**Kick-off memo: vertical take-off survey drone for rental**

A rental firm wants a drone that its customers can launch from a small clearing and then fly far enough to map a farm or inspect a power line. We will build a battery-powered fixed-wing drone that takes off and lands vertically on three rotors and cruises on its wing. Hirers are rarely pilots, so expect hard landings, rough packing and many repairs.

Targets:
- 2,000 aircraft a year, at a middle price.
- One hour in the air on the standard pack, cruising at about 50 km/h.
- Payload of 0.37 kg above the standard pack, chiefly as a heavier long-range pack.
- Take-off mass with payload no more than 2.8 kg.
- Span no more than 1.35 m, to suit the firm's landing pads. Packed for a car, no piece longer than 1.05 m.
- 3 g turns with the heavier pack aboard.
- A stabilised 4K camera that looks from level to straight down, with live video.
- Landing on a flat pad or mown grass. Work outdoors, with an occasional shower.
- A damaged wing is changed in the field with one small hand tool.

The firm already owns its packs, so these sizes are fixed:
- Standard: 22.2 V, 6 Ah, 750 g, 50 × 140 × 50 mm.
- Long-range: 22.2 V, 1,120 g, up to 58 × 143 × 63 mm.
- Both have an XT90 plug. Allow for 1,400 W at full throttle.

We are moulders who assemble by hand. We have no shop for laying up composites, and every tool must pay for itself at this volume.

**Design reasoning**

Positions are in mm: x from the centre plane toward the left tip, y aft from the nose, z up from the belly.

**What the aircraft must carry**

1. *Loads.* I design for 2.52 kg at take-off, or 24.7 N.
   - Hover needs about 8.2 N a rotor on average, and more from the front pair, which stands nearer the centre of mass. I allow 19 N at each mount for full thrust.
   - A 3 g turn puts 2.52 × 9.81 × 3 / 2 = 37 N on each wing.
   - The long-range pack then presses down with 33 N.

**Three rotors that also have to cruise**

2. *Tilt the front two and stop the rear one.* Three fixed lifting rotors with a separate cruise motor would add a fourth drive. One rotor in front and two behind would put a propeller where the camera looks. So two rotors stand at x ±203, y 149 and swing 90° forward. The third is fixed at y 608, where its 178 mm disc fits between the pod's end at y 518 and the tail body at y 716.

3. *Yaw comes from tilt.* The rear rotor's torque has no partner. Its 0.12 N m needs 0.12 / 0.406 = 0.3 N forward at one front rotor and as much aft at the other, about 2° of tilt at 8 N thrust. The cradles also swing 15° back, which leaves plenty for steering.

4. *Tilt drive.* A servo in the nacelle turns one cheek of a U-shaped cradle directly, and the other cheek runs on a 3 × 7 × 3 ball bearing. Thrust passes through the tilt axis, so mainly weight loads the servo: 50 g of motor and propeller at 3 g, 37 mm out, is 0.05 N m against 0.2 rated and 0.6 at stall. Side force on the propeller in transition comes on top and must be measured.

**A wing that comes off and still holds a rotor**

5. *Two wings on sliding spars.* A one-piece wing at 1.2 m span would break the 1.05 m packing limit. Each wing slides on two carbon tubes, and one M3 screw locks it.

6. *Area for 50 km/h.* About 0.22 m² at 118 Pa needs a lift coefficient of 0.81 with the standard pack and 0.95 with the heavy one. The second is near stall, so that pack wants a faster cruise. With it the flight controller holds at least 55 km/h, where the coefficient is 0.95 × (50 / 55)² = 0.79. Every flight starts with that limit, and the hirer must confirm the standard pack before 50 is allowed. With either pack the controller limits the bank to 20° at these speeds, where the coefficient reaches 0.81 / cos 20° = 0.86, and allows more only as the airspeed rises. More area would help, at a cost in mass and drag.

7. *Spars.* The main spar is 10 × 8 mm. If it took the whole moment at the frame's collar, 37 N × 264 mm / 58 mm³ gives 168 MPa, about a third of the some 500 MPa that carbon tube bears in bending. Bonded sleeves share that moment. A front rotor at full thrust twists the wing with 19 N × 131 mm = 2.5 N m. The rear spar stands 63 mm behind the main one, so the couple is 40 N. The nacelle grips both, and its sleeve carries torsion to the root.

8. *Foam skin, hard joints.* A laminated shell would be stiffer but needs the lay-up shop we lack. Expanded polypropylene foam takes knocks and comes from simple moulds: 30 g/l for pod and wings, 60 for ailerons and runners, 150 for the thin tail. Glass-filled nylon ribs locate the spars, so foam shrinkage doesn't set the wing's angle.

**Boom, tail and landing**

9. *One boom.* It is a 16 × 14 carbon tube. Full rear thrust gives 19 N × 162 mm / 166 mm³ = 19 MPa at the clamp. A hard landing on the skid loads it more: every 100 N there gives 100 × 369 / 166 = 222 MPa, and the 8 mm lead hole weakens the tube. The skid's share must be worked out before release.

10. *An upright V-tail.* Two panels at 44° need two servos and stay off the ground; an inverted V would need longer runners. Each has a 4 × 2.5 carbon spar. A 7 N load gives 7 × 92 / 5.3 = 120 MPa where the spar leaves its hub.

11. *Runners and skid.* In its lowest pose the camera stays only 2 mm above the belly's level. An aircraft that stood on its belly would push the lens into grass, and in a hard landing onto the pad. I allow 40 mm for mown grass and 10 mm for the foam's give, so two foam runners and the skid reach 50 mm below the belly. A landing at 1.5 m/s brings 2.8 J, or 280 N on average over those 10 mm. The runners' roots spread that over 5,200 mm², and 0.05 MPa is about a third of what the belly's foam bears. On one runner alone it is 0.11 MPa, and a shorter stop raises it, so drop tests must show the peak. Runners and deeper skid add 24 g. At a drag coefficient of 1 they cost 118 Pa × 0.0017 m² = 0.2 N at cruise, or about 3 W. The runners start behind the nose, 58° off the camera's downward line. A torn one is cut away and a new one bonded on.

12. *Control surfaces.* At cruise, full air pressure on an aileron 33 deep and 260 long gives 118 Pa × 0.0086 m² × 0.0165 m = 0.017 N m. The servos are rated at 0.08. The ruddervators are smaller and use the same servo.

**Camera, pack and current**

13. *Camera.* Yaw, roll and pitch each have a direct-drive motor rated at 0.015 N m. A brass weight balances the camera, so the motors work mainly against friction and leads. Four rubber dampers carry the unit under the nose.

14. *Pack.* Foam steps 145 mm apart take either pack, and two straps hold it. 1,400 W / 22.2 V is 63 A, within the XT90's 90 A. Each motor has its own 45 A speed controller, limited to 38 A. All three at that limit draw 114 A for seconds, plus the electronics; that is too near the plug's 120 A peak to pass without a heating test. The motor branches have no fuse, since a blown one would drop the aircraft.

15. *Leads and air.* Each wing root has a plug whose socket floats 0.5 mm, so the contacts don't carry the wing. Tail leads run inside the boom and gimbal leads through hollow shafts. A 30 mm fan draws air from the nose over the radio and boards to side vents.

**Making**

- Pod, runners, wings, tail and hatches: steam-moulded foam. Bays and grooves open toward a parting, and hinge slits need slides.
- Ribs, frame, nacelles, mounts and skid: injection-moulded PA6-GF30, with thin walls and draft.
- Nose covers in ASA and camera shells in PC-ABS, also injection moulded.
- Flat trays and plates: cut from sheet, with no mould to pay for.
- Gimbal arm and yoke: aluminium, laser cut and bent.
- Bought: carbon tubes, motors, servos, propellers, radio, camera module, connectors, screws and bearings.

**Assembly and service**

1. Build boards, boom and sleeve into the centre frame, then close the pod shells round it and bond the runners under them.
2. Push the rear spar through, bond the pod ribs with it in place, then add the main spar.
3. Fit the rear motor and its mount, then bond on the tail.
4. Build each nacelle, bond it into its wing and slide the wing on.
5. Hang the gimbal in the nose. Fit pack and hatches, and the propellers last.

For a tilt servo, the pivot screw, the servo's horn and the cradle come off first, then the cover with its three screws; the nacelle stays in the wing. With its leads undone and the clamp's cap off, which takes four screws, the boom draws out aft with the tail.

**Check against the brief**

- Take-off mass: met by calculation, 2.15 + 0.37 = 2.52 kg.
- Span and packed length: met, 1,200 mm and 917 mm.
- One hour: to be tested. 133 Wh allows 133 W on average, or 106 W with the usual fifth left in the pack, and I estimate hover at 23 A × 22.2 V = 510 W, so hovering must be short. Cruise power is still to be worked out.
- 50 km/h: to be tested on the standard pack. The heavy pack has little stall margin there, so it is held to 55 km/h or more.
- Payload: met as a long-range pack. There is no bay for other equipment; whether the firm needs one is still to be asked.
- 1,400 W: within the ratings of connectors and speed controllers; the heating of plug and power board is to be tested.
- 3 g: the main spar has margin; bonds and foam are to be tested. Such a turn needs more speed, since even at 55 km/h the wing stalls first: 55 × √3 = 95 km/h at the same lift coefficient, which isn't yet shown to be within reach.
- Camera: range met, 10° up to 90° down. Stabilising and live video are to be tested.
- Landing: to be tested on a flat pad and on mown grass. The camera clears the ground by 50 + 2 = 52 mm in its lowest pose, against 40 mm of grass and 10 mm of give. Longer grass would reach it.
- Showers: to be tested. The belly drains, but motors and tilt joints are open, and the fan can draw spray over the boards. These need a protective coating, which isn't in the model yet.
- Wing change: met, one hex-key screw a wing.
- Rough packing: to be tested with the wings off, as camera and tail stay on unguarded.
- Price, and tooling at 2,000 a year: not costed. Each mould must be shown to pay before I order it.

Other weak spots stay open. The nacelle is bonded into the wing, so a broken one costs a wing. It needs a screwed joint unless the firm agrees to that cost, and I have no answer yet. I estimate that it twists about 1° at full thrust. The tilt has no brake, only the servo's gears. If they strip in hover the aircraft falls, so they must pass an endurance run with hard landings, or a stronger, heavier servo goes in and the nacelle, which has no room to spare, grows round it.

The model that follows has neither a brake nor the stronger servo. I won't release it before the skid's share of a hard landing is worked out, the flight limits are loaded and the tilt gears have passed their run.

design.py (build123d, millimetres) builds the pieces and their assembly, and ends with product, the parts list, where each made piece names the folder of its shop programs. Its other words: bodies: what moves as one, the first standing still; joins: how the copies of a body hold; joints: a tree, each at 0 in the pose drawn; loops: pins that close a linkage; cables: drawn only; order: each copy with the way it comes from, and how far; show: about six seconds of the product at work; yearly: how many are made in a year; spec: the ratings, loads, sizes and flows of such a product; drives: what moves each axis; tools: tool points with their payload; balances: it walks, flies, swims or balances. Part 1 of 5:

FILE: design.py
"""Blackout Y3 tricopter VTOL drone. x runs to the left wing tip, y aft from the nose, z up from the belly."""

import cmath
import math
from bisect import bisect
from functools import cache
from itertools import accumulate

from build123d import *


AIRFRAME_FOAM, SURFACE_FOAM, TAIL_FOAM = 30, 60, 150  # EPP in g/l: pod and wings, ailerons and runners, and the thin tail, which also balances the pack

# ---------------------------------------------------------------- pod
# y, half width, belly, back, fullness
POD = [(92, 43, 6.5, 90.5, 3.4), (130, 46, 2.5, 93, 3.3), (200, 49, 0, 97, 3.2), (290, 50, 0, 100, 3.2), (370, 47, 2, 97, 3.1),
       (430, 40, 9, 88, 2.8), (480, 27, 22, 74, 2.4), (518, 13, 36, 60, 2)]
POD_FRONT, POD_END = POD[0][0], POD[-1][0]
POD_WALL = 8
BAY_FRONT, BAY_END, BAY_CEILING = 103, 464, 78
NOSE_LEAN = 0.6  # draft of the chin's back wall, which the pod's front face follows
POD_KEYS = [(112, 10.5), (476, 65), (476, 32)]  # y, z
DRAINS, DRAIN_D = (200, 330), 3  # in the belly's seam
GROUND = -50  # where runners and skid end: 40 for mown grass and 10 for the foam's give
RUNNER, RUNNER_ROOT, RUNNER_DRAFT = (20, 38, 130, 290, 6), 20, 2  # x, y and corner radius at the root's height, which lies inside the belly
CHIN_KEY = (2.4, 3, 20)  # width, reach into the pod, foot
# x, leading edge y and z, trailing edge y and z, share of the full thickness, swell below: the fillet between pod and wing
STUB = [(20, 150, 74, 494, 60, 0.74, 23), (37, 174, 75, 466, 60, 0.82, 17), (47, 196, 76, 448, 60, 0.89, 10), (57, 211, 76, 438, 60, 0.95, 4), (68, 217, 76, 433, 60, 0.985, 1)]
HATCH_FLOOR, HATCH_GAP, HATCH_CORNER = 82, 0.3, 10
HATCH_LEDGE, HATCH_DIP = (3, 1.5), (372, 0.15)  # ledge at the sides and at the ends; from where and how steeply the bed falls with the pod's back
SHUT_OFF, GATE_ROOM = 3, 0.6  # lean of the edges along which mould halves meet; room beside the stub of a gate
BATTERY_HATCH, AVIONICS_HATCH = (102, 273, 33, 36), (299, 452, 38, 25)  # front, rear, half width at each
TONGUE = (24, 6, 4)  # width, length, thickness
LATCH_Y, LATCH_Z, LATCH_LENGTH, LATCH_FOOT, LATCH_THICK, LATCH_PLAY = 286, 99.2, 46, 91, 1.9, 0.3
LATCH_SPRING, LATCH_WASHER = 0.8, (9, 3.2, 0.8)  # the wave washer as fitted; the wide washer over it
FINGER_WELL, FINGER_WEB, FINGER_BACK = (16, 18, 87), 8, 33  # width, length and floor; the web between two; their distance from the hatch's latched end
VENT_AT, VENT_TURN, VENT_SIZE = (41.5, 415, 40), 8, (22, 18, 3)
LOUVRE, LOUVRE_PITCH = (16, 2.6), 4.4
ANTENNA_AT, ANTENNA_LENGTH, SMA_THREAD = (45.5, 389, 78), 118, 6.35  # SMA, 1/4-36 in a 6.5 hole
PROBE_AT, PROBE_OUT, STUB_ANTENNA = (43.5, 108, 52), 14, (8, 4)
PROBE_D, PROBE_LENGTH, PROBE_REAR, PROBE_DROP = 4, 44, 13, 0.8
HOSES, HOSE_DROP, HOSE_D, SPIGOT_D = (-0.5, 8.5), 1.8, 3.5, 2  # static and pitot hose, behind and below the middle of the shelf
COAX_HOLE = (124, 47)  # y, z

# ---------------------------------------------------------------- wing
# x, leading edge y and z, trailing edge y and z, share of the full thickness
WING_ROOT, WING_OUT = (95, 220, 76, 430, 60, 1), (566, 243, 76.5, 397, 73.5, 1)
WING_TIP = [WING_OUT, (578, 244, 76.5, 397, 74.5, 0.95), (588, 247, 76.8, 399, 77.5, 0.8), (595, 255, 77.5, 402, 81.5, 0.58), (599, 270, 79, 404, 84, 0.36), (600, 282, 80, 405, 84.5, 0.25)]
WING_THICK, WING_CAMBER = 0.107, 0.033
FOAM_EDGE = 3.2  # trailing edges
WING_JOINT, RIB_DEPTH, RIB_END, RIB_WALL = WING_ROOT[0], 15, 356, 1.2
MAIN_SPAR, REAR_SPAR = (280, 79), (343, 74)  # y, z
MAIN_SPAR_D, MAIN_SPAR_LENGTH, REAR_SPAR_D, REAR_SPAR_LENGTH, SPAR_WALL, SPAR_CHAMFER = 10, 520, 8, 430, 1, 0.5
CUSHION, SPAR_END_ROOM = 4, 3.6  # sponge rubber at both ends of each spar keeps it in the middle and takes up the foam's scatter in span
SLEEVE_D, SLEEVE_PLAY, SLEEVE_LENGTH, POD_SLEEVE_LENGTH = 12, 0.1, 220, 188  # torque tubes from nacelle to root rib and from root rib to frame, in which the main spar slides
OUTER_SPAR_FROM, OUTER_SPAR_LENGTH, OUTER_SPAR_BORE = MAIN_SPAR_LENGTH / 2 + SPAR_END_ROOM, 260, 9  # bonded in the wing's sleeve
WING_PLUG, WING_PLUG_SIZE, SOCKET_FLOAT = (254, 77.5), (28, 8), 0.5
WING_LOCK, WING_DRAIN = (103, 312), (312, 4)  # x, y of the screw; y and diameter of the hole under the nacelle's tail
COVER_THICK, WING_SKIN = 4, 5
COVER_FROM_NOSE, COVER_REAR = 18, (362, 352)
WING_BAYS, LEAD_GROOVE = [(131, 180), (231, 300), (362, 440), (446, 524), (530, 560)], (290, 294)
LENS_END, LIGHT_AT = 295, (275, 79.8)
AILERON, AILERON_HORN, AILERON_HINGES, AILERON_SERVO_SINK = [(300, 381), (560, 366)], 46, (28, 136, 244), 0

# ---------------------------------------------------------------- nacelles, about the tilt axis
TILT_AT = (203, 149, 79)
NACELLE_HALF, NACELLE_HIGH, NACELLE_NOSE, NACELLE_WALL = 17, 9.3, 13, 1.4
NACELLE_INSIDE = NACELLE_HALF - NACELLE_WALL + 0.3  # where bosses root in the side walls
NACELLE_BACK, NACELLE_BELLY, NACELLE_ROOT, NACELLE_TAIL = 10.6, 13, 115, 7.3
NACELLE_LEADS, NACELLE_SPLIT, NACELLE_LAP, NACELLE_ESC, WIRE_PINCH = 106, 72.6, 4, 44.5, 26  # the root's spigot laps under the cover at the split
NACELLE_SCREWS = [(24.5, -4.2), (64.5, 4.4), (64.5, -6.6), (92, -7.6)]  # y, z; close to roof and floor, whose seams they clamp
SEAM_TAB, SEAM_PLAY = (1.25, 4.9, 2.5), 0.05  # thickness, width and reach of the tabs that lie under the other half's wall
# for the outboard and the inboard side: middle of each tab, in roof (1) or floor (-1)
SEAM_TABS = {1: [(-5, -1), (5, -1), (82, 1), (104, -1), (104, 1), (154, -1), (154, 1), (177, -1), (177, 1)], -1: [(0, -1), (10, -1), (40, 1), (54, 1)]}
NACELLE_SLOT, NACELLE_VENT, NACELLE_END = (-5, 21), (36, 60), (-10.8, 0.8)  # slot for the motor's wires; cooling slot; the tail's floor and roof at the rear spar
CRADLE_SLOT = (10.7, 8.5, 5)  # y, length and width of the slot that guides the motor's wires
SADDLE_WIDTH, SADDLE_END = 12, 246
CRADLE_TOP, CRADLE_PLATE, CRADLE_LENGTH, CRADLE_OUT, CRADLE_IN, CRADLE_EYE = 24, 3, 30, 22, 17.6, 8
HORN_SEAT, HORN_SCREW_Z = 20, 18
SPACER_D, SPACER_BORE, SPACER_LENGTH = 4.3, 3.1, 1.6
SERVO_LENGTH, SERVO_NOSE, SERVO_EARS, SERVO_HOLES, SPLINE = 22.8, 6.1, 32.3, (-8.6, 19.2), 4.8  # micro servo, holes 27.8 apart
TILT_SERVO_WIDTH, TILT_EARS, SLIM_SERVO_WIDTH = 12.2, (6, 8.5), 8
MOTOR_D, MOTOR_HEIGHT, MOTOR_STUD, MOTOR_CIRCLE = 32, 21, 12.5, 16  # four M3 on a 16 circle, M5 shaft
PROP_RADIUS, PROP_PITCH, PROP_HUB, PROP_HUB_D = 89, 102, 7, 15  # 7 x 4 inch
PROP_BLADE = [(6, 9, 3), (14, 11, 2.6), (26, 14, 2), (42, 14.6, 1.7), (60, 13, 1.4), (76, 10, 1.2), (85, 6.5, 1), (PROP_RADIUS, 3, 0.9)]  # radius, width, thickness
NUT_FLATS, NUT_HEX, NUT_HEIGHT, NUT_BORE, NUT_THREAD = 10, 3.5, 10.5, 8, 6.7

# ---------------------------------------------------------------- boom and tail
BOOM_Z, BOOM_D, BOOM_FROM, BOOM_TO = 48, 16, 396, 780
REAR_Y, MOUNT_FRONT, MOUNT_BACK, MOUNT_HALF, MOUNT_TOP, MOUNT_BOTTOM = 608, 58, 17, 15, 17.5, 10.2
MOUNT_SCREWS = [(x, y) for y in (-50, 10.5) for x in (-11.2, 11.2)]
MOUNT_PEG, MOUNT_LEADS, BOOM_HOLE, BOOM_HOLE_Y = -36, -24, 8, 581
CLAMP_GAP = 0.2  # each half of a clamp stops this far short of the boom's axis
CONE_FROM, CONE_TO, CONE_RADII, CONE_COLLAR = 680, 716, (10.5, 17), 5
CONE_RIBS, CONE_RIB_SIZE = 12, (2, 1.2)  # width, height at the collar
TAIL_BODY = [(CONE_TO, 17), (740, 20.5), (765, 22.5), (795, 23), (830, 22.5), (858, 19.5), (875, 12), (882, 0)]  # y, radius
TAIL_DIHEDRAL, TAIL_Z = 44, 40
TAIL_ROOT, TAIL_OUT = (12, 724, 0, 863, 0, 1), (210, 819, 0, 913, 0, 1)
TAIL_TIP = [TAIL_OUT, (217, 824, 0, 915, 0, 0.92), (222, 833, 0, 916.5, 0, 0.72), (225, 848, 0, 917, 0, 0.42)]
TAIL_THICK = 0.08
TAIL_BLEND = [(19, 3.6, 1.4), (24, 1.6, 1.2), (29, 0.4, 1.05), (33.5, 0, 1)]  # x, growth of the chord at the nose, share of the full thickness: the fillet at the body
TAIL_ROD_AT, TAIL_ROD_SWEEP, TAIL_ROD_D, TAIL_ROD_LENGTH = (14.2, 753), 25, 4, 180  # the panel's spar, at a quarter of the chord
ROD_COVER, ROD_COVER_FROM = (8, 2), 28.2  # width and thickness of the foam strip over the spar's groove, and its inboard end
HUB_FROM, HUB_LENGTH, HUB_D, HUB_WALL, HUB_REACH = 749, 16, 19.5, 1.6, (24.6, 26.6)  # its arms end just under the tail body's skin
HUB_CORE, HUB_SOCKET = 2.6, 4.1  # the sockets are drilled in a jig, which sets the panels' dihedral and sweep
WINDOW_LEAN = 4  # of the ends of the tail body's windows, which the panels' roots cover
HUB_KEY = (3, 5)  # width, length; it runs in a slot in the boom's end
TAIL_PLUG_Y, TAIL_SOCKET, TAIL_PLUG = 792, (7, 21, 9, 3.6), (13, 26.5, 8, 2.6)  # from, to, width and thickness of the servo connector's halves
RUDDER, RUDDER_HORN, RUDDER_HINGES, RUDDER_SERVO_SINK = [(35, 839.8), (200, 882)], 18, (39, 96, 153), -2.4
SKID, SKID_THICK = [(751, 33), (800, GROUND), (829, GROUND)], 2.6
SKID_COLLAR, SKID_FLANGE = HUB_FROM + HUB_LENGTH + 0.3, (12, 37.6, 39.4)  # the collar runs from here to the boom's end; width, underside and top of the flange

# ---------------------------------------------------------------- control linkages, about the hinge line
HINGE_GAP, HINGE_BEVEL = 0.7, 24
HINGE_WIDTH, HINGE_LEAF, HINGE_THICK, HINGE_BARB = 12, 11, 1, 0.4
HINGE_PAD = 3.3  # foam on each face of a moving leaf; where the surface is thin it stands a little proud
ARM_LENGTH, HORN_HEIGHT, HORN_THICK, ROD_LENGTH, ROD_D = 17, 13, 1.6, 53, 1.6
HORN_EYE, HORN_FOOT, HORN_CORNER, HORN_MIDDLE, HORN_GRIP = 3, (16, 18, 1), 3, 10.5, 6  # the eye lies behind the hinge, the middle of foot and back plate behind the eye; foam between the two
ROD_BEND, ROD_THREAD, ROD_FREE = 1.6, 10, 9  # inside radius; M1.6 length; from the clevis pin to the rod's end
KEEPER_WIDTH, KEEPER_THICK, KEEPER_REACH, KEEPER_JAW, KEEPER_MOUTH = 3.2, 1, 12, 3, 1.2
HORN_ASIDE = ROD_BEND + ROD_D / 2 + HORN_THICK / 2  # the horn stands beside the arm's plane by the rod's bend
CLEVIS, CLEVIS_FORK, CLEVIS_PIN, CLEVIS_BARREL = (15, 4), 7, 1.5, 3.6  # length from the pin and thickness; depth of the fork
CLIP_THICK, CLIP_JAWS, CLIP_MOUTH = 0.8, (10, 13.5), 2.9  # the clevis pin's clip

# ---------------------------------------------------------------- nose and gimbal
NOSE_SEAM, NOSE_WALL, HOOD_DECK, HOOD_DECK_END = 61, 1.5, 85.5, 70
# y, half width, belly, back, fullness above and below the seam
NOSE = [(-2, 40, 12, 78.5, (2.6, 4.4)), (10, 41, 10, 83.5, (2.8, 4.4)), (28, 42, 9.5, 86.5, (3, 4.4)), (60, 42.5, 8, 89, (2.9, 4.4)), (94, 43, 6.5, 90.5, (2.7, 4.4))]
HOOD_PLAN_RADIUS, BROW_FOOT, DECK_HALF, DECK_FRONT = 100, 72, 28.5, 22
CHIN_FRONT = (30, 57, 89)  # at the seam, in the middle, at the belly
HOOD_SCREWS = [(-27, 83), (27, 83)]
GIMBAL_AT, YAW_AFT = (0, 39, 32.5), 4  # where roll and pitch axes cross; the yaw axis stands behind it
YAW_Y = GIMBAL_AT[1] + YAW_AFT
DAMPERS, DAMPER_D, DAMPER_HEIGHT, DAMPER_NECK = [(x, y) for y in (-13, 13) for x in (-21, 21)], 13, 6.5, 6.5
PLATE_THICK, POST_X = 1.5, 10.5
GIMBAL_MOTOR_D, GIMBAL_MOTOR_LENGTH, GIMBAL_MOTOR_HOLES, GIMBAL_MOTOR_BORE = 27, 9, 14, 6
ARM_SHEET, ARM_BEND, YAW_SEAT, YOKE_BACK, YOKE_HALF = 1.5, 1.5, 33, 28.5, 24.5
ARM_WIDTH, ARM_LEAD_Z, LEAD_HOLE, GROMMET_WALL, BASE_RIM, BASE_LEDGE, GIMBAL_CONTROLLER = 20, 22, 7, 0.5, 4, 3.5, (14, 25, 3.5)
CAMERA_LOOM, MOTOR_LOOM, STATOR_WINDOW = 1.5, 1.2, (7.5, 3.5)  # place and size of the hole by which a loom reaches the back of its motor
CAP_PEGS, PEG_HOLE, PIN_SEAT, PIN_CHAMFER, YOKE_LEADS = [(0, -8), (0, 8)], 2.2, 5, 0.3, 20
PIN_FLANGE, PIN_SCREWS = (13.6, 1), (-4.7, 4.7)
CAMERA_R, CAMERA_HALF, CAMERA_SIDE_R, CAMERA_WALL = 24.5, 21.5, 17, 1.3
FACE_SIZE, FACE_CORNER, FACE_Y, LENS_Z = (32, 38), 9, -20.5, 7
MODULE_SIZE, MODULE_Y = (19, 14), 0.5  # width and depth of the camera module, and its middle
WEIGHT_D, WEIGHT_THICK, WEIGHT_OFFSET, WEIGHT_TURN = 22, 6, 4, -54  # a brass disc, off centre on the right shell's bearing boss, balances roll and pitch
BEARING_BOSS, WEIGHT_PEG = 12, (2.4, 10.3)  # diameter of the peg that clocks the weight, and its distance from the axis
WEIGHT_SINK = 13  # the weight's countersinks, which clear the boss's rounded root either way up
CAMERA_SCREWS = [(15, 7), (-12, -11.5)]  # y, z
CAP_D, CAP_HEIGHT, RING_BORE, RING_THICK = 22.5, 4.4, 18, 1

# ---------------------------------------------------------------- inside the pod
FRAME_HALF, FRAME_WALL, FRAME_FLOOR, FRAME_TOP, FRAME_FRONT, FRAME_BACK = 30, 1.5, 21, 81, 304, 398
EAR_FRONT, EAR_TOP = MAIN_SPAR[0] - 8.5, MAIN_SPAR[1] + 8.5  # the side walls' ears round the sleeve
SLEEVE_COLLAR = (15.2, 6)  # diameter, length
FRAME_SIDE = [(FRAME_FRONT, FRAME_FLOOR), (FRAME_BACK, FRAME_FLOOR), (FRAME_BACK, BOOM_Z - CLAMP_GAP), (351, FRAME_TOP, 4), (295, FRAME_TOP), (286, EAR_TOP, 4), (EAR_FRONT, EAR_TOP, 7),
              (EAR_FRONT, 73.5, 7), (FRAME_FRONT, 46, 8)]
FRAME_WINDOWS = [[(297, 72), (331, 50), (331, 72)], [(338, 26), (384, 26), (384, 46), (354, 66), (338, 66)]]
CLAMP_LENGTH, CLAMP_HALF, CLAMP_SCREWS, CLAMP_PEG = 48, 17, [(x, y) for y in (411, 439) for x in (-12.5, 12.5)], 425
CHEEK_WALL, CHEEK_END = 2.2, 8  # the cheeks carry the trough into the side walls; their depth at its end
POWER_AT, POWER_SIZE, POWER_HOLES = (0, 350, 27), (52, 72), (45, 65)
MAIN_WIRE, BRANCH_WIRE, PHASE_WIRE = 5, 3.5, 2  # 10, 14 and 18 AWG, over their silicone
# hole and places of the pads for each lead, plus before minus
POWER_PADS = {"battery": (4, [(-4, -31), (-14, -31)]), "left": (2.3, [(22, -8), (22, -1)]), "right": (2.3, [(-22, -8), (-22, -1)]), "rear": (2.3, [(7.5, -31), (14.5, -31)]),
              "servos": (1.3, [(-22, 6 + 4 * k) for k in range(4)]), "controller": (0.9, [(22, 6 + 2.5 * k) for k in range(6)])}
SERVO_PINS, CONTROLLER_PINS = ["+6VR", "GND", "GND", "+6VL"], ["+5V", "GND", "CURRENT", "VOLTS", "GND", "+12V"]
TRAY_Z, TRAY_FRONT, TRAY_SCREWS = 42, 291, [(x, y) for y in (309, 391) for x in (-23.5, 23.5)]
SOFT_MOUNT = (6.5, 4, 3, 1.4)  # the controller's grommets: flange, neck, height below and above the board
CONTROLLER_AT, CONTROLLER_SIZE, CONTROLLER_HOLES = (0, 363, TRAY_Z + PLATE_THICK + SOFT_MOUNT[2]), (52, 50), 30.5  # the 30.5 mm stack pattern
# x, y and height of the flight controller's sockets
CONTROLLER_SOCKETS = {"left wing": (14.5, -21.7, 6), "right wing": (-14.5, -21.7, 6), "radio": (0, -21.7, 4.3), "gimbal": (-4.4, -16, 4.3), "fan": (4.4, -16, 4.3),
                      "power": (-22.5, 0, 6), "service": (-22.7, -13.5, 4.3), "satellites": (-22.7, 13.7, 4.3), "receiver": (22.4, -13.5, 4.3), "airspeed": (22.4, 13.5, 4.3),
                      "servos": (0, 19.5, 11), "left tail": (13.6, 21.7, 6), "right tail": (-13.6, 21.7, 6), "rear rotor": (21.6, 21.7, 4.3)}
BOARD_THICK, LIGHT_SIZE = 1.6, (20, 7, 1)
BATTERY_SIZE, BATTERY_Y, BATTERY_STOPS, STOP_TOP = (50, 140, 50), 197, (125, 270), 26  # steps in the foam stop the pack fore and aft
BATTERY_TRAY, BATTERY_TRAY_Z = (BATTERY_STOPS[0] - 4, BATTERY_STOPS[1] + 4, 34), 14  # front, rear, half width
STRAPS, STRAP_WIDTH, STRAP_THICK, GRIP_PAD = (BATTERY_Y - 32, BATTERY_Y + 32), 20, 2, (46, 30, 1)
STRAP_SLOT, STRAP_CHANNEL = 6, (10.5, 5)  # width of the tray's slots; floor and corner of the channel in the foam, which steers a new strap from slot to slot
LIFT_LOOP = (15, 0.9, 14)  # width, thickness, and height over the pack
SIDE_PAD, BAY_RIBS, RIB_FACE, RIB_TOP, GROOVE_BOTTOM = 36, [(132, 150), (190, 204)], 32, 66, 38  # ribs keep the leads at the walls, clear of the pack
LOW_GROOVE, HIGH_GROOVE, WING_GROOVE = (27, 38.5), (56, 61), (56, 73)  # heights
DECK_Z, DECK_THICK, PLUG_DECK = 41.5, 2, (99, 121, 39)  # front, rear, half width at the front
DECK_ARMS = (146, 43)  # end of the arms that run aft in the pod's walls, and half width there
XT90_Y, XT90_SIZE, XT90_FLANGE, XT90_SCREWS, XT90_POLES, XT90_GRIP = 113, (22, 10.5), (40, 14, 2.5), (-16, 16), 5.5, 18  # XT90 panel socket, facing up in the hatch's opening
BULKHEAD_Y, BULKHEAD_TOP, BULKHEAD_RIB, FAN_Z = 278.5, 72.5, 284, 50
FAN_SIZE, FAN_DEPTH, FAN_HOLES, FAN_BORE, FAN_HUB = 30, 10, 24, 27.6, 16
RADIO_Y, RADIO_SIZE, RADIO_FINS, RADIO_HOLES = 314.5, (36, 45, 14), 7, 25.5  # depth of the fins; the 25.5 mm M2 pattern
GPS_AT, GPS_SIZE = (0, 414, 76), (22, 22, 7)
ESC_SIZE, RECEIVER_SIZE, AIRSPEED_SIZE = (34, 14, 6), (18, 11, 4), (16, 12, 6)
PILOT, CLEAR, HEAD_ROOM, BOSS = 1.8, 2.4, 4.8, 4.8  # for 2.2 mm thread-forming screws
NACELLE_ROUND, RIB_ROUND, CAMERA_ROUND, FRAME_ROUND, MOUNT_ROUND, NOSE_ROUND = 0.7, 0.6, 0.7, 1, 0.7, 0.8  # radii of the mouldings' inside corners, half their walls
ROOT_ROUND, TIE_ROUND = 0.5, 0.4  # at the roots of bosses and tongues that stand close by a wall, and in the slots between

LEFT, RIGHT = 1, -1
BELOW, ABOVE = (Align.CENTER, Align.CENTER, Align.MAX), (Align.CENTER, Align.CENTER, Align.MIN)


# ================================================================ shapes that several pieces use
def slope(degrees):
    return math.tan(math.radians(degrees))


def block(x0, x1, y0, y1, z0, z1):
    return Solid.make_box(abs(x1 - x0), abs(y1 - y0), abs(z1 - z0), Plane((min(x0, x1), min(y0, y1), min(z0, z1))))


def pin(start, end, d, draft=0.0):
    """A round boss or hole, d across at its start, that narrows toward its end by the draft."""
    way = Vector(end) - Vector(start)
    place = Plane(start, z_dir=way)
    if draft:
        return Solid.make_cone(d / 2, d / 2 - way.length * slope(draft), way.length, place)
    return Solid.make_cylinder(d / 2, way.length, place)


def outline(points, radius=0.0):
    """A flat face through corners (u, v) or (u, v, radius)."""
    with BuildSketch() as sketch:
        Polygon(*[p[:2] for p in points], align=None)
        for p in points:
            if r := p[2] if len(p) > 2 else radius:
                fillet(sketch.vertices().sort_by_distance((*p[:2], 0))[0], r)
    face = sketch.sketch.face()
    return face if face.normal_at().Z > 0 else -face


def rounded(u0, u1, v0, v1, radius=0.0):
    return outline([(u0, v0), (u1, v0), (u1, v1), (u0, v1)], radius)


def grown(face, by):
    return Face(face.outer_wire().offset_2d(by, kind=Kind.INTERSECTION)) if by else face


def prism(face, plane, start, end, draft=0.0):
    """The face carried along the plane's normal from start to end; its sides lean in by the draft."""
    if not draft:
        return Solid.extrude(plane.offset(start) * face, plane.z_dir * (end - start))
    solid = Solid.extrude_taper(face, (0, 0, abs(end - start)), draft)
    return plane.offset(start) * (solid if end > start else solid.mirror(Plane.XY))


def sharp_edges(part, inside=False):
    """The edges at which two faces meet in a sharp outside corner, or in a sharp inside one."""
    sides, found = {}, ShapeList()
    for face in part.faces():
        for edge in face.edges():
            sides.setdefault(edge, []).append(face.normal_at(edge @ 0.5))
    for edge, normals in sides.items():
        if normals[0].get_angle(normals[-1]) > 20 and (normals[0].cross(normals[-1]).dot(edge % 0.5) < 0) == inside:
            found.append(edge)
    return found


def roots(builder):
    """The inside corners round what was added last."""
    last = builder.edges(Select.LAST)
    return [edge for edge in sharp_edges(builder.solid(), inside=True) if edge in last]


def blunted(shape, radius, mouth):
    """A room or spigot with every outside corner rounded but those that lie in the plane of its mouth."""
    with BuildPart() as part:
        add(shape)
        fillet([edge for edge in sharp_edges(part.solid()) if abs(mouth.to_local_coords(edge @ 0.5).Z) > 0.01], radius)
    return part.part


def opposite(part):
    """The other hand of a piece."""
    with BuildPart() as other:
        add(part.mirror(Plane.YZ))
    return other.part


def section(x, y0, y1, z0, z1, n, mid, lean, side):
    """The outline across X at x: y0 to y1 wide at height mid, z0 to z1 high; n is its fullness above and below."""
    y, half, edges = (y0 + y1) / 2, (y1 - y0) / 2, []
    for high, power in zip((z1 - mid, z0 - mid), n):
        inset = min(lean * abs(high), 0.6 * half)
        turns = [k * math.pi / 400 for k in range(401)]
        rise = [abs(math.sin(t)) ** (2 / power) if 0 < k < 400 else 0 for k, t in enumerate(turns)]
        fine = [Vector(x, y + (half - inset * r) * math.copysign(abs(math.cos(t)) ** (2 / power), math.cos(t)), mid + high * r) for t, r in zip(turns, rise)]
        run = [0, *accumulate((b - a).length for a, b in zip(fine, fine[1:]))]
        spots = [(bisect(run, s := run[-1] * k / 12) - 1, s) for k in range(1, 12)]
        points = [fine[0], *(fine[i] + (fine[i + 1] - fine[i]) * ((s - run[i]) / (run[i + 1] - run[i])) for i, s in spots), fine[-1]]
        ways = [Vector(0, -inset, way * high).normalized() * (run[-1] / 12) for way in (1, -1)]
        edges.append(Edge.make_spline(points, ways, parameters=list(range(13)), scale=False))
    return Wire([edges[side < 0], Edge.make_line((x, y0, mid), (x, y1, mid))])


def even(rows, count):
    """Rows at even steps, on curves that pass through the given ones and never overshoot them."""
    steps = [math.hypot(b[0] - a[0], max(abs(v - u) for u, v in zip(a[1:5], b[1:5]))) for a, b in zip(rows, rows[1:])]
    rates = [[(v - u) / h for u, v in zip(a, b)] for a, b, h in zip(rows, rows[1:], steps)]
    slopes = [rates[0], *([2 * p * q / (p + q) if p * q > 0 else 0 for p, q in zip(a, b)] for a, b in zip(rates, rates[1:])), rates[-1]]
    out = []
    for i in range(count):
        s, k = i * sum(steps) / (count - 1), 0
        while k < len(steps) - 1 and s > steps[k]:
            s, k = s - steps[k], k + 1
        t, h = s / steps[k], steps[k]
        out.append([(1 + 2 * t) * (1 - t) ** 2 * a + t * (1 - t) ** 2 * h * p + t * t * (3 - 2 * t) * b + t * t * (t - 1) * h * q
                    for a, b, p, q in zip(rows[k], rows[k + 1], slopes[k], slopes[k + 1])])
    return out


def half_body(rows, side, at, wall=0.0, count=14):
    """One side of a smooth solid through rows (x, y0, y1, z0, z1, n above, n below, mid); with a wall, the room inside it."""
    wires = [section(x, y0 + wall, y1 - wall, z0 + wall, z1 - wall, (above, below), mid - side * (1.5 if wall else 0.5), slope(1.5), side)
             for x, y0, y1, z0, z1, above, below, mid in even(rows, count)]
    body = Solid.make_loft([at * w for w in wires])
    return body if wall else body & at * block(-100, 600, -200, 200, rows[0][7], rows[0][7] + side * 200)


def foil_height(row, s, up, thick=WING_THICK, camber=WING_CAMBER):
    """Height of the upper (1) or lower (-1) skin at the share s of the chord: a four-digit section with a blunt edge."""
    _, nose_y, nose_z, tail_y, tail_z, share = row[:6]
    chord = (tail_y - nose_y) * share
    mean = camber * ((0.8 * s - s * s) / 0.16 if s < 0.4 else (0.2 + 0.8 * s - s * s) / 0.36)
    half = 5 * thick * (0.2969 * s ** 0.5 - 0.126 * s - 0.3516 * s ** 2 + 0.2843 * s ** 3 - 0.1036 * s ** 4)
    swell = row[6] * 1.9 * s ** 0.5 * (1 - s * s) if len(row) > 6 and up < 0 else 0
    return nose_z + (tail_z - nose_z) * s + chord * mean + up * (chord * half + FOAM_EDGE / 2 * s ** 0.5 + swell)


def foil_points(row, end=None, **shape):
    """(y, z) from the trailing edge, or from y = end, over the top, round the nose and back underneath."""
    reach = (end - row[1]) / (row[3] - row[1]) if end else 1
    shares = [(reach * (k / 12) ** 2, 1 if k < 0 else -1) for k in range(-12, 13)]
    return [(row[1] + s * (row[3] - row[1]), foil_height(row, s, up, **shape)) for s, up in shares]


def inset(points, by):
    """The same line moved toward the inside of the section."""
    ways = [Vector(points[min(k + 1, len(points) - 1)]) - Vector(points[max(k - 1, 0)]) for k in range(len(points))]
    return [(y - by * w.Y / w.length, z + by * w.X / w.length) for (y, z), w in zip(points, ways)]


def closed(x, points):
    curve = Edge.make_spline([Vector(x, *p) for p in points], parameters=list(range(len(points))))
    return Wire([curve, Edge.make_line(curve @ 1, curve @ 0)])


def foil(row, **shape):
    return closed(row[0], foil_points(row, **shape))


def between(root, out, x):
    return tuple(a + (b - a) * (x - root[0]) / (out[0] - root[0]) for a, b in zip(root, out))


def wing_row(x):
    return between(WING_ROOT, WING_OUT, x)


def wing_height(x, y, up):
    row = wing_row(x)
    return foil_height(row, (y - row[1]) / (row[3] - row[1]), up)


def tail_height(x, y, up):
    row = between(TAIL_ROOT, TAIL_OUT, x)
    return foil_height(row, (y - row[1]) / (row[3] - row[1]), up, TAIL_THICK, 0)


POD_PLANE, NOSE_PLANE = Plane.YZ, Plane((0, 0, 0), x_dir=(0, 1, 0), z_dir=(0, 0, 1))
TAIL_PLACE = Location((0, 0, TAIL_Z), (0, -TAIL_DIHEDRAL, 0))
BOOM_AXIS = Axis((0, 0, BOOM_Z), (0, 1, 0))


@cache
def pod_body(wall=0.0):
    return half_body([(y, z0, z1, -half, half, n, n, 0) for y, half, z0, z1, n in [(POD_FRONT - 2, *POD[0][1:]), *POD[1:]]], 1, POD_PLANE, wall, 20)


def stub_body():
    rows = STUB + [(x, *WING_ROOT[1:], 0) for x in (WING_JOINT - RIB_DEPTH, WING_JOINT - 0.1)]
    return Solid.make_loft([foil(r) for r in even(rows, 9)])


def nose_body(side, wall=0.0):
    return half_body([(y, -half, half, z0, z1, *n, NOSE_SEAM) for y, half, z0, z1, n in NOSE], side, NOSE_PLANE, wall, 9)


@cache
def wing_panel():
    return Solid.make_loft([foil(wing_row(WING_JOINT + 0.1)), foil(WING_OUT)], ruled=True)


@cache
def wing_tip():
    return Solid.make_loft([foil(r) for r in even(WING_TIP, 9)])


@cache
def tail_panel(root=TAIL_ROOT[0]):
    return Solid.make_loft([foil(r, thick=TAIL_THICK, camber=0) for r in (between(TAIL_ROOT, TAIL_OUT, root), TAIL_OUT)], ruled=True)


def tail_blend():
    rows = [(x, row[1] - ahead, 0, row[3], 0, share) for x, ahead, share in TAIL_BLEND for row in [between(TAIL_ROOT, TAIL_OUT, x)]]
    return Solid.make_loft([foil(r, thick=TAIL_THICK, camber=0) for r in rows])


def tail_tip():
    return Solid.make_loft([foil(r, thick=TAIL_THICK, camber=0) for r in even(TAIL_TIP, 6)])


@cache
def tail_body():
    with BuildPart() as body:
        with BuildSketch(Plane.YZ):
            with BuildLine():
                line = Spline(*[(y, BOOM_Z - r) for y, r in TAIL_BODY], tangents=((1, -0.17), (0, 1)))
                Polyline(line @ 1, (CONE_TO, BOOM_Z), line @ 0)
            make_face()
        revolve(axis=BOOM_AXIS)
    return body.part


def across(place, plane="YZ"):
    """The place on the other side of the aircraft for the other hand of a piece, or for one that is symmetric about that plane."""
    at, flip = Plane(place), lambda v: Vector(-v.X, v.Y, v.Z)
    return Plane(flip(at.origin), flip(at.x_dir) * (-1 if plane == "YZ" else 1), flip(at.z_dir)).location


def both(place, plane="YZ"):
    return [place, across(place, plane)]


def facing(at, way):
    return Plane(at, z_dir=way).location


def horn_plan(play=0.0):
    wide, long = (size / 2 + play for size in HORN_FOOT[:2])
    return rounded(-wide, wide, -long, long, HORN_CORNER)


class Surface:
    """A control surface's hinge line and linkage. In its frame X lies on the hinge, Y points aft and the horn stands toward -Z."""

    def __init__(self, ends, height, up, horn, hinges, servo_sink):
        a, b = (Vector(x, y, (height(x, y, 1) + height(x, y, -1)) / 2) for x, y in ends)
        self.length, self.out = (b - a).length, up
        along = (b - a).normalized() * up
        aft = Vector(0, 0, up).cross(along).normalized()
        self.frame = Plane(a, along, along.cross(aft)).location
        skin = lambda x, y, side: up * (height(*tuple(self.point(x, y))[:2], side) - self.point(x, y).Z)
        rise = sum(skin(hinges[1], 8, side) - skin(hinges[1], -8, side) for side in (1, -1)) / 32
        self.hinges, self.rise = [self.frame * Pos(up * x, 0, 0) for x in hinges], Rot(math.degrees(math.atan(rise)), 0, 0)
        foot = skin(horn + HORN_ASIDE, HORN_EYE + HORN_MIDDLE, -up)
        drop = foot - HORN_HEIGHT + servo_sink + ARM_LENGTH
        tilt = math.degrees(math.asin(drop / ROD_LENGTH))
        servo_y = HORN_EYE - ROD_LENGTH * math.cos(math.radians(tilt))
        self.horn = self.frame * Pos(up * (horn + HORN_ASIDE), HORN_EYE, foot)
        self.plate = self.horn * Pos(0, HORN_MIDDLE, HORN_FOOT[2] / 2 + HORN_GRIP)
        self.servo = self.frame * Plane((up * horn, servo_y, -servo_sink), (0, -1, 0), (up, 0, 0)).location
        self.arm = self.servo * Rot(0, 0, 90 * up)
        self.rod = self.frame * Pos(up * horn, servo_y, -servo_sink - ARM_LENGTH) * Rot(tilt, 0, 0) * Rot(0, 90 - 90 * up, 0)
        self.bed = self.frame * Pos(up * horn, servo_y, -servo_sink)
        self.links = complex(servo_y, -servo_sink), complex(HORN_EYE, foot - HORN_HEIGHT)

    def servo_range(self, span):
        """How far the servo turns for these angles of the surface."""
        servo, eye = self.links
        reach = [eye * cmath.rect(1, -math.radians(angle)) - servo for angle in span]
        return [round(math.degrees(math.acos((ARM_LENGTH ** 2 + abs(r) ** 2 - ROD_LENGTH ** 2) / (2 * ARM_LENGTH * abs(r))) - cmath.phase(r)) - 90, 1) for r in reach]

    def point(self, x, y):
        return (self.frame * Pos(self.out * x, y, 0)).position

    def span(self, face, margin):
        return self.frame * prism(face, Plane.YZ, -self.out * margin, self.out * (self.length + margin))

    def notch(self):
        return self.span(rounded(-HINGE_GAP, 80, -30, 30), 0.8)

    def blank(self):
        side = [(HINGE_GAP, 0.8), (HINGE_GAP + 20 * slope(HINGE_BEVEL), 20.8), (80, 20.8)]
        return self.span(outline([*((y, -z) for y, z in side), *side[::-1]]), 0)

    def leaves(self, way):
        """The fixed leaves (-1) lie level; the moving ones (1) follow the middle of the surface."""
        return [place * self.rise if way > 0 else place for place in self.hinges]

    def hinge_slits(self, way):
        """With foam on both faces of each leaf."""
        half = HINGE_WIDTH / 2 + 0.2
        return [place * block(-half, half, 0, way * (HINGE_LEAF + 0.3), -HINGE_THICK / 2, HINGE_THICK / 2) for place in self.leaves(way)]

    def hinge_pads(self):
        half, high = HINGE_WIDTH / 2 + 2, HINGE_THICK / 2 + HINGE_PAD
        return [place * prism(rounded(-half, half, 3, HINGE_LEAF + 2, 2), Plane.XY, -high, high) for place in self.leaves(1)]

    def knuckle_room(self):
        half = HINGE_WIDTH / 2 + 0.2
        return [Pos(place.position - self.frame.position) * self.frame * block(-half, half, -1.6, 1.6, -15, 15) for place in self.hinges]

    def horn_pad(self):
        """The foam that foot and back plate clamp between them."""
        return self.plate * prism(horn_plan(0.1), Plane.XY, 0, -HORN_GRIP)

    def horn_seat(self):
        return [self.plate * cut for cut in (prism(horn_plan(0.1), Plane.XY, 0, 10), prism(horn_plan(0.1), Plane.XY, -HORN_GRIP, -20), pin((0, 0, 1), (0, 0, -10), BOSS + 0.2))]

    def servo_pocket(self):
        top, x = SLIM_SERVO_WIDTH / 2, lambda *v: [self.out * u for u in v]
        low, high = (-20, top) if self.out > 0 else (-top, 20)
        return [self.bed * block(*x(-25.7, 3.5), -SERVO_NOSE - 0.1, SERVO_LENGTH - SERVO_NOSE + 0.1, low, high),
                self.bed * block(*x(-12.2, -10.3), -11, 21.6, low, high),
                self.bed * block(*x(-1.8, 1.8), -12, 12, -20, top)]


AILERON_LINE = Surface(AILERON, wing_height, 1, AILERON_HORN, AILERON_HINGES, AILERON_SERVO_SINK)
RUDDER_LINE = Surface(RUDDER, tail_height, -1, RUDDER_HORN, RUDDER_HINGES, RUDDER_SERVO_SINK)
TAIL_SERVO_FLOOR = (RUDDER_LINE.bed * Pos(25.5, 2.5, 0)).position.X  # where its lead leaves the servo
VENT_PLACE = Pos(VENT_AT) * Rot(0, 0, VENT_TURN) * Plane.YZ.location


# ================================================================ pod
def behind_nose():
    lean = slope(NOSE_LEAN)
    return outline([(POD_FRONT - (NOSE_SEAM + 10) * lean, -10), (600, -10), (600, 130), (POD_FRONT - (130 - NOSE_SEAM) * lean, 130), (POD_FRONT, NOSE_SEAM)])


def seam_window(start, end, halves, radius):
    """An opening across the pod's seam, with a half width at each end; its ends lean away from the seam."""
    side = [(halves[0], start + halves[0] * slope(SHUT_OFF), radius), (halves[1], end - halves[1] * slope(SHUT_OFF), radius)]
    return outline([(0, start), *side, (0, end), *((-x, y, r) for x, y, r in side[::-1])])


def hatch_floor(y):
    return HATCH_FLOOR - max(0, y - HATCH_DIP[0]) * HATCH_DIP[1]


def over_floor(drop=0.0):
    """All that lies above the hatches' bed, sunk by so much."""
    return prism(outline([*((y, hatch_floor(y) - drop) for y in (0, HATCH_DIP[0], POD_END)), (POD_END, 110), (0, 110)]), Plane.YZ, -60, 60)


def hatch_room(hatch, sides=0.0, ends=0.0, drop=0.0):
    front, rear, *halves = hatch
    return prism(seam_window(front + ends, rear - ends, [half - sides for half in halves], HATCH_CORNER - sides), Plane.XY, 40, 120) & over_floor(drop)


def tongue(hatch, end, play=0.0):
    width, length, thick = TONGUE
    y, way = hatch[end], 2 * end - 1
    return block(-width / 2 - play, width / 2 + play, y - 3 * way, y + way * (length + play), 40, hatch_floor(y) + thick + play / 2) & over_floor(play)


def hatch_beds():
    return [hatch_room(h) for h in (BATTERY_HATCH, AVIONICS_HATCH)]


def seam_holes():
    """For the boom, the cooling air with the gimbal's leads, the latch, and rain."""
    return [pin((0, BAY_END - 5, BOOM_Z), (0, POD_END + 5, BOOM_Z), BOOM_D + 0.1),
            prism(seam_window(NOSE_SEAM - 5, NOSE_SEAM + 7, (9, 9), 3), Plane.XZ, -BAY_FRONT - 3, -POD_FRONT + 5),
            pin((0, LATCH_Y, LATCH_FOOT), (0, LATCH_Y, 110), 7.1),
            *(pin((0, y, -30), (0, y, 12), DRAIN_D) for y in DRAINS)]


def chin_key(play=0.0):
    """The rib on the chin's back that finds the pod's seam and stands on the foot of its groove."""
    width, reach, foot = CHIN_KEY
    return prism(rounded(-width / 2 - play, width / 2 + play, POD_FRONT - 1, POD_FRONT + reach + play), Plane.XY, NOSE_SEAM - 5 + 10 * play, foot, NOSE_LEAN)


def pod_openings():
    """What opens the bay to the outside; all of it but the pocket for the wing plug draws toward the middle."""
    along_x = lambda face, to: prism(face, Plane.YZ, -1, to)
    (plug_y, plug_z), (plug_w, plug_h) = WING_PLUG, WING_PLUG_SIZE
    _, vent_y, vent_z = VENT_AT
    return [*hatch_beds(), *seam_holes(),
            *(hatch_room(h, *HATCH_LEDGE, 8) for h in (BATTERY_HATCH, AVIONICS_HATCH)),
            along_x(rounded(plug_y - plug_w / 2, plug_y + plug_w / 2, plug_z - plug_h / 2 - 1.5, BAY_CEILING - 0.5, 2), WING_JOINT),  # wing leads
            along_x(rounded(plug_y - plug_w / 2, plug_y + plug_w / 2, WING_GROOVE[1] - 4, plug_z - 1, 2), 47),
            prism(rounded(plug_y - plug_w / 2 - 2, plug_y + plug_w / 2 + 2, plug_z - plug_h / 2 - 2, plug_z + plug_h / 2 + 1, 1), Plane.YZ, 58, WING_JOINT),
            along_x(rounded(vent_y - 8, vent_y + 8, vent_z - 6, vent_z + 6, 2), 60),
            pin((-1, *MAIN_SPAR), (WING_JOINT, *MAIN_SPAR), SLEEVE_D + 0.1),
            pin((-1, *REAR_SPAR), (WING_JOINT, *REAR_SPAR), REAR_SPAR_D + 1),
            pin((-1, *MAIN_SPAR), (FRAME_HALF + SLEEVE_COLLAR[1] + 0.2, *MAIN_SPAR), SLEEVE_COLLAR[0] + 0.1),
            pin((FRAME_HALF - 0.2, *MAIN_SPAR), (FRAME_HALF + 1, *MAIN_SPAR), SLEEVE_COLLAR[0] + 2 * ROOT_ROUND + 0.4, 45)]


def antenna_well():
    x, y, z = ANTENNA_AT
    return pin((x, y, z - 17), (x, y, z + 30), 14.1)


def probe_holes():
    _, y, z = PROBE_AT
    return [*(pin((20, y + v, z - HOSE_DROP), (60, y + v, z - HOSE_DROP), HOSE_D + 0.1) for v in HOSES), pin((20, *COAX_HOLE), (60, *COAX_HOLE), 3)]


def pod_bay():
    (front_stop, rear_stop), (_, tray_rear, tray_half), ledge = BATTERY_STOPS, BATTERY_TRAY, HATCH_FLOOR - BAY_CEILING
    with BuildPart() as bay:
        add(pod_body(POD_WALL))
        with BuildSketch(Plane.YZ.offset(-1)):
            Polygon((BAY_FRONT, STOP_TOP), (front_stop, STOP_TOP), (front_stop, 0), (rear_stop, 0), (rear_stop, STOP_TOP), (BULKHEAD_RIB, STOP_TOP), (BULKHEAD_RIB, 0), (BAY_END, 0),
                    (BAY_END, hatch_floor(BAY_END) - ledge), (HATCH_DIP[0], BAY_CEILING), (BAY_FRONT, BAY_CEILING), align=None)
        extrude(amount=60, mode=Mode.INTERSECT)
        add(block(tray_half - 4, 60, BAY_FRONT, tray_rear, 0, BATTERY_TRAY_Z), mode=Mode.SUBTRACT)  # rail under the battery tray
        add([block(DRAIN_D, 60, y - GRIP_PAD[1] / 2 - 4, y + GRIP_PAD[1] / 2 + 4, 0, BATTERY_TRAY_Z) for y in STRAPS], mode=Mode.SUBTRACT)  # beds under its pads, with a gutter between
        add(block(SIDE_PAD, 60, BAY_FRONT, BAY_RIBS[0][0], 0, RIB_TOP), mode=Mode.SUBTRACT)  # pad for the air data sensor
        add([*(block(RIB_FACE, 60, *ends, 0, RIB_TOP) for ends in BAY_RIBS), block(RIB_FACE, 60, BULKHEAD_Y, BULKHEAD_RIB, 0, BAY_CEILING)], mode=Mode.SUBTRACT)
        add([block(0, GROOVE_BOTTOM, XT90_Y - 5, BULKHEAD_RIB + 1, *LOW_GROOVE), block(0, SIDE_PAD, BAY_RIBS[0][0] - 1, BULKHEAD_Y, *HIGH_GROOVE),
             block(0, GROOVE_BOTTOM, BULKHEAD_Y - 1, BULKHEAD_RIB + 1, *WING_GROOVE)])
    return bay.part


def strap_channel(y):
    (floor, corner), side = STRAP_CHANNEL, BATTERY_SIZE[0] / 2 + STRAP_SLOT + 0.5
    return prism(outline([(-1, floor), (side, floor, corner), (side, STOP_TOP), (-1, STOP_TOP)]), Plane.XZ, -y - STRAP_WIDTH / 2 - 1, -y + STRAP_WIDTH / 2 + 1)

@cache
def pod_shell():
    along_x = lambda face, to: prism(face, Plane.YZ, -1, to)
    (tray_front, tray_rear, tray_half), (deck_front, _, deck_half), (arm_end, arm_half) = BATTERY_TRAY, PLUG_DECK, DECK_ARMS
    deck_slot = outline([(-1, deck_front - 0.2), (deck_half + 0.2, deck_front - 0.2), (arm_half + 0.2, arm_end + 0.2), (-1, arm_end + 0.2)])
    with BuildPart() as shell:
        add(pod_body())
        add(stub_body())
        add(prism(behind_nose(), Plane.YZ, -1, 200), mode=Mode.INTERSECT)
        add(block(WING_JOINT - RIB_DEPTH, 200, 100, RIB_END + GATE_ROOM, 0, 120), mode=Mode.SUBTRACT)
        add(pod_bay(), mode=Mode.SUBTRACT)
        add(pod_openings(), mode=Mode.SUBTRACT)
        add([along_x(outline(FRAME_SIDE), FRAME_HALF), block(-1, FRAME_HALF, BATTERY_STOPS[1] - 2, MAIN_SPAR[0], BAY_CEILING - 1, EAR_TOP)], mode=Mode.SUBTRACT)
        add(block(-1, tray_half + 0.2, tray_front - 0.2, tray_rear + 0.2, BATTERY_TRAY_Z, BATTERY_TRAY_Z + PLATE_THICK + 0.2), mode=Mode.SUBTRACT)
        add([strap_channel(y) for y in STRAPS], mode=Mode.SUBTRACT)
        add([prism(deck_slot, Plane.XY, DECK_Z, DECK_Z + DECK_THICK + 0.1), chin_key(0.05)], mode=Mode.SUBTRACT)
        add(block(-1, 8 + GATE_ROOM, LATCH_Y - 9.1, LATCH_Y + 9.1, LATCH_FOOT, LATCH_FOOT + 1.5), mode=Mode.SUBTRACT)
        add([tongue(BATTERY_HATCH, 0, 0.8), tongue(AVIONICS_HATCH, 1, 0.8)], mode=Mode.SUBTRACT)
        add(VENT_PLACE * prism(rounded(-VENT_SIZE[0] / 2 - 0.1, VENT_SIZE[0] / 2 + GATE_ROOM, -VENT_SIZE[1] / 2 - 0.1, VENT_SIZE[1] / 2 + 0.1, 4), Plane.XY, -VENT_SIZE[2], 5), mode=Mode.SUBTRACT)
        x, y, z = ANTENNA_AT
        add([antenna_well(), block(-1, x, y - 3, y + 3, z - 17, z - 7.5)], mode=Mode.SUBTRACT)
    return shell.part


def make_pod_shell_left():
    x, y, z = PROBE_AT
    with BuildPart() as shell:
        add(pod_shell())
        add([pin((1, *key), (-4, *key), 5, 5) for key in POD_KEYS])
        add(block(x, 60, y - 12.2, y + 12.2, z - 0.2, z + 16.2), mode=Mode.SUBTRACT)
        add(probe_holes(), mode=Mode.SUBTRACT)
    return shell.part


def make_pod_shell_right():
    with BuildPart() as shell:
        add(opposite(pod_shell()))
        add([pin((1, *key), (-4.5, *key), 5.1, 5) for key in POD_KEYS], mode=Mode.SUBTRACT)
    return shell.part


@cache
def make_runner_left():
    """Bonded under the belly, whose curve its upper face follows; it narrows toward the ground."""
    with BuildPart() as runner:
        add(prism(rounded(*RUNNER), Plane.XY, RUNNER_ROOT, GROUND, RUNNER_DRAFT))
        add(pod_body(), mode=Mode.SUBTRACT)
    return runner.part


def make_runner_right():
    return opposite(make_runner_left())


def hatch_lid(hatch, end, hollow):
    """Cored between two stations. A finger and a thumb pinch the web between two wells."""
    wide, long, floor = FINGER_WELL
    grip = hatch[1 - end] + (2 * end - 1) * FINGER_BACK
    with BuildPart() as lid:
        add(pod_body())
        add(hatch_room(hatch, HATCH_GAP, HATCH_GAP), mode=Mode.INTERSECT)
        add(pod_body(5) & hatch_room(hatch, 8, 8, 1) & block(-1, 60, *hollow, 0, 110), mode=Mode.SUBTRACT)
        add(prism(rounded(FINGER_WEB / 2, FINGER_WEB / 2 + wide, grip - long / 2, grip + long / 2, 4), Plane.XY, floor, 110, -1), mode=Mode.SUBTRACT)
        mirror(about=Plane.YZ)
        add(tongue(hatch, end))
    return lid.part


def make_battery_hatch():
    return hatch_lid(BATTERY_HATCH, 0, (BATTERY_HATCH[0], BATTERY_HATCH[1] - FINGER_BACK - 14))


def make_avionics_hatch():
    (_, y, z), (wide, long, high) = GPS_AT, GPS_SIZE
    with BuildPart() as hatch:
        add(hatch_lid(AVIONICS_HATCH, 1, (AVIONICS_HATCH[0] + FINGER_BACK + 14, y - long / 2 - 5)))
        add(block(-wide / 2 - 0.1, wide / 2 + 0.1, y - long / 2 - 0.1, y + long / 2 + 0.1, 60, z + high), mode=Mode.SUBTRACT)  # the satellite receiver comes out with the hatch
    return hatch.part


def make_latch_seat():
    shoulder = LATCH_Z - LATCH_FOOT
    top = shoulder + LATCH_THICK + LATCH_SPRING
    with BuildPart() as seat:
        with BuildSketch():
            RectangleRounded(16, 18, 2)
        extrude(amount=1.5)
        add(pin((0, 0, 1), (0, 0, shoulder), 7, 0.6))
        add(pin((0, 0, shoulder), (0, 0, top), 5))
        add(pin((0, 0, 0), (0, 0, top), 2.55, 0.5), mode=Mode.SUBTRACT)
    return seat.part


def make_latch():
    """A wave washer presses it on the seat's shoulder; it laps each hatch by 10."""
    with BuildPart() as latch:
        with BuildSketch():
            SlotOverall(LATCH_LENGTH, 9, rotation=90)
            Circle(6.5)
        extrude(amount=LATCH_THICK)
        with BuildSketch(Plane.XY.offset(LATCH_THICK)):  # finger ribs
            with Locations((0, LATCH_LENGTH / 4 + 2), (0, -LATCH_LENGTH / 4 - 2)):
                SlotOverall(LATCH_LENGTH / 2 - 8, 1.4, rotation=90)
        extrude(amount=3)
        Cylinder((5 + LATCH_PLAY) / 2, 10, mode=Mode.SUBTRACT)
    return latch.part


def make_vent():
    length, high, thick = VENT_SIZE
    with BuildPart() as vent:
        with BuildSketch():
            RectangleRounded(length, high, 4)
            with GridLocations(0, LOUVRE_PITCH, 1, 3):
                SlotOverall(*LOUVRE, mode=Mode.SUBTRACT)
        extrude(amount=-thick)
    return vent.part


def make_antenna_seat():
    with BuildPart() as seat:
        add(pin((0, 0, -9), (0, 0, 0), 14, 0.6))
        add(pin((0, 0, -9), (0, 0, -1.5), 11.4, 0.6), mode=Mode.SUBTRACT)
        Cylinder(3.25, 10, mode=Mode.SUBTRACT)
    return seat.part


def make_probe_bracket():
    with BuildPart() as bracket:
        with BuildSketch(Plane.XZ.offset(-12)):
            Polygon((0, 0), (PROBE_OUT + 3, 0), (PROBE_OUT + 3, 2.4), (2.3, 2.4), (2, 16), (0.2, 16), align=None)
        extrude(amount=24)
        add(pin((PROBE_OUT, -13, -PROBE_DROP), (PROBE_OUT, 13, -PROBE_DROP), PROBE_D + 0.05), mode=Mode.SUBTRACT)  # bed of the airspeed probe
        with Locations((*STUB_ANTENNA, 0)):
            Cylinder(2.05, 10, mode=Mode.SUBTRACT)
    return bracket.part


def frame_inside():
    """The room between the frame's side walls, which lean apart for draft."""
    x, lean = FRAME_HALF - FRAME_WALL, 72 * slope(0.6)
    return outline([(-x + lean, FRAME_FLOOR - 4), (x - lean, FRAME_FLOOR - 4), (x, FRAME_FLOOR + 68), (-x, FRAME_FLOOR + 68)])


def power_screws():
    return [(POWER_AT[0] + i * POWER_HOLES[0] / 2, POWER_AT[1] + j * POWER_HOLES[1] / 2) for j in (-1, 1) for i in (-1, 1)]


def trough():
    return pin((0, FRAME_BACK - 1, BOOM_Z), (0, FRAME_BACK + CLAMP_LENGTH, BOOM_Z), BOOM_D + 3.4) & block(-20, 20, 0, 500, 0, BOOM_Z - CLAMP_GAP)


def cheek_pocket(front, rear):
    """The room under the flange between two stations, round the trough."""
    roof, mouth = BOOM_Z - CLAMP_GAP - 2, FRAME_FLOOR - 1
    side = [(FRAME_HALF - CHEEK_WALL - (FRAME_HALF - CLAMP_HALF) * (y - FRAME_BACK) / CLAMP_LENGTH, y) for y in (front, rear)]
    with BuildPart() as pocket:
        add(prism(outline([*side, *((-x, y) for x, y in side[::-1])]), Plane.XY, roof, mouth, -0.6))
        add(trough(), mode=Mode.SUBTRACT)
    return blunted(pocket.part, FRAME_ROUND, Plane.XY.offset(mouth))


def trough_cheeks():
    """A flange that narrows from the frame's width to the clamp's, with a cheek under each edge and two cross ribs: an open box from the side walls to the trough's end."""
    seam, end = BOOM_Z - CLAMP_GAP, FRAME_BACK + CLAMP_LENGTH
    side = [(FRAME_HALF, FRAME_BACK - 1), (FRAME_HALF, FRAME_BACK), (CLAMP_HALF, end)]
    with BuildPart() as cheeks:
        add(prism(outline([*side, *((-x, y) for x, y in side[::-1])]), Plane.XY, seam, FRAME_FLOOR, 0.6))
        with BuildSketch(Plane.YZ):
            Polygon((FRAME_BACK - 1, FRAME_FLOOR + 0.5), (FRAME_BACK + 2, FRAME_FLOOR + 0.5), (end + 1, seam - CHEEK_END), (end + 1, seam + 1), (FRAME_BACK - 1, seam + 1), align=None)
        extrude(amount=FRAME_HALF + 1, both=True, mode=Mode.INTERSECT)
    return cheeks.part


def make_centre_frame():
    floor, seam, end = FRAME_FLOOR + FRAME_WALL, BOOM_Z - CLAMP_GAP, FRAME_BACK + CLAMP_LENGTH
    with BuildPart() as frame:
        with BuildSketch(Plane.YZ):
            add(outline(FRAME_SIDE))
            add([outline(w, 3) for w in FRAME_WINDOWS], mode=Mode.SUBTRACT)
            with Locations(REAR_SPAR):
                Circle(REAR_SPAR_D / 2 + 0.05, mode=Mode.SUBTRACT)
        extrude(amount=FRAME_HALF, both=True)
        add(prism(frame_inside(), Plane.XZ, -500, -200), mode=Mode.SUBTRACT)
        with BuildSketch(Plane.YZ):  # floor and back wall
            Polygon((FRAME_FRONT, FRAME_FLOOR), (FRAME_BACK, FRAME_FLOOR), (FRAME_BACK, seam), (FRAME_BACK - 2, seam), (FRAME_BACK - 2.4, floor), (FRAME_FRONT, floor), align=None)
        extrude(amount=FRAME_HALF - 1, both=True)
        fillet([edge for edge in sharp_edges(frame.solid(), inside=True) if (edge @ 0.5).Z < seam - 1], FRAME_ROUND)
        add([*(pin((x, y, floor - 0.5), (x, y, POWER_AT[2]), 5.2, 1) for x, y in power_screws()), *(pin((x, y, floor - 0.5), (x, y, TRAY_Z), 5.2, 0.6) for x, y in TRAY_SCREWS)])
        fillet(roots(frame), ROOT_ROUND)
        for way in (1, -1):  # collars, in which the sleeve is bonded
            mouth = (way * (FRAME_HALF + SLEEVE_COLLAR[1]), *MAIN_SPAR)
            add(pin((way * (FRAME_HALF - 0.5), *MAIN_SPAR), mouth, SLEEVE_COLLAR[0], 0.6))
            fillet(roots(frame), ROOT_ROUND)
            add([pin(mouth, (way * (FRAME_HALF - 3), *MAIN_SPAR), SLEEVE_D + 0.22, 0.5), pin(mouth, (way * (FRAME_HALF + SLEEVE_COLLAR[1] - 1), *MAIN_SPAR), SLEEVE_D + 1, 30)], mode=Mode.SUBTRACT)
        add(prism(rounded(-15, 15, FRAME_FRONT + 12, FRAME_BACK - 14, 5), Plane.XY, FRAME_FLOOR - 1, floor + 1), mode=Mode.SUBTRACT)
        add([trough(), trough_cheeks()])
        add([cheek_pocket(FRAME_BACK, CLAMP_PEG - 1), cheek_pocket(CLAMP_PEG + 1, end - 1.6)], mode=Mode.SUBTRACT)
        add([pin((x, y, seam - 1), (x, y, seam - 8.5), 6, 1) for x, y in CLAMP_SCREWS])
        fillet(roots(frame), ROOT_ROUND)
        add(pin((0, FRAME_BACK - 4, BOOM_Z), (0, end + 1, BOOM_Z), BOOM_D), mode=Mode.SUBTRACT)
        add([pin((x, y, seam), (x, y, seam - 9), 2.45, 0.5) for x, y in CLAMP_SCREWS], mode=Mode.SUBTRACT)
        add([pin((x, y, POWER_AT[2]), (x, y, FRAME_FLOOR - 1), PILOT + 0.05, 0.5) for x, y in power_screws()], mode=Mode.SUBTRACT)
        add([pin((x, y, TRAY_Z), (x, y, TRAY_Z - 7), PILOT + 0.05, 0.5) for x, y in TRAY_SCREWS], mode=Mode.SUBTRACT)
    return frame.part
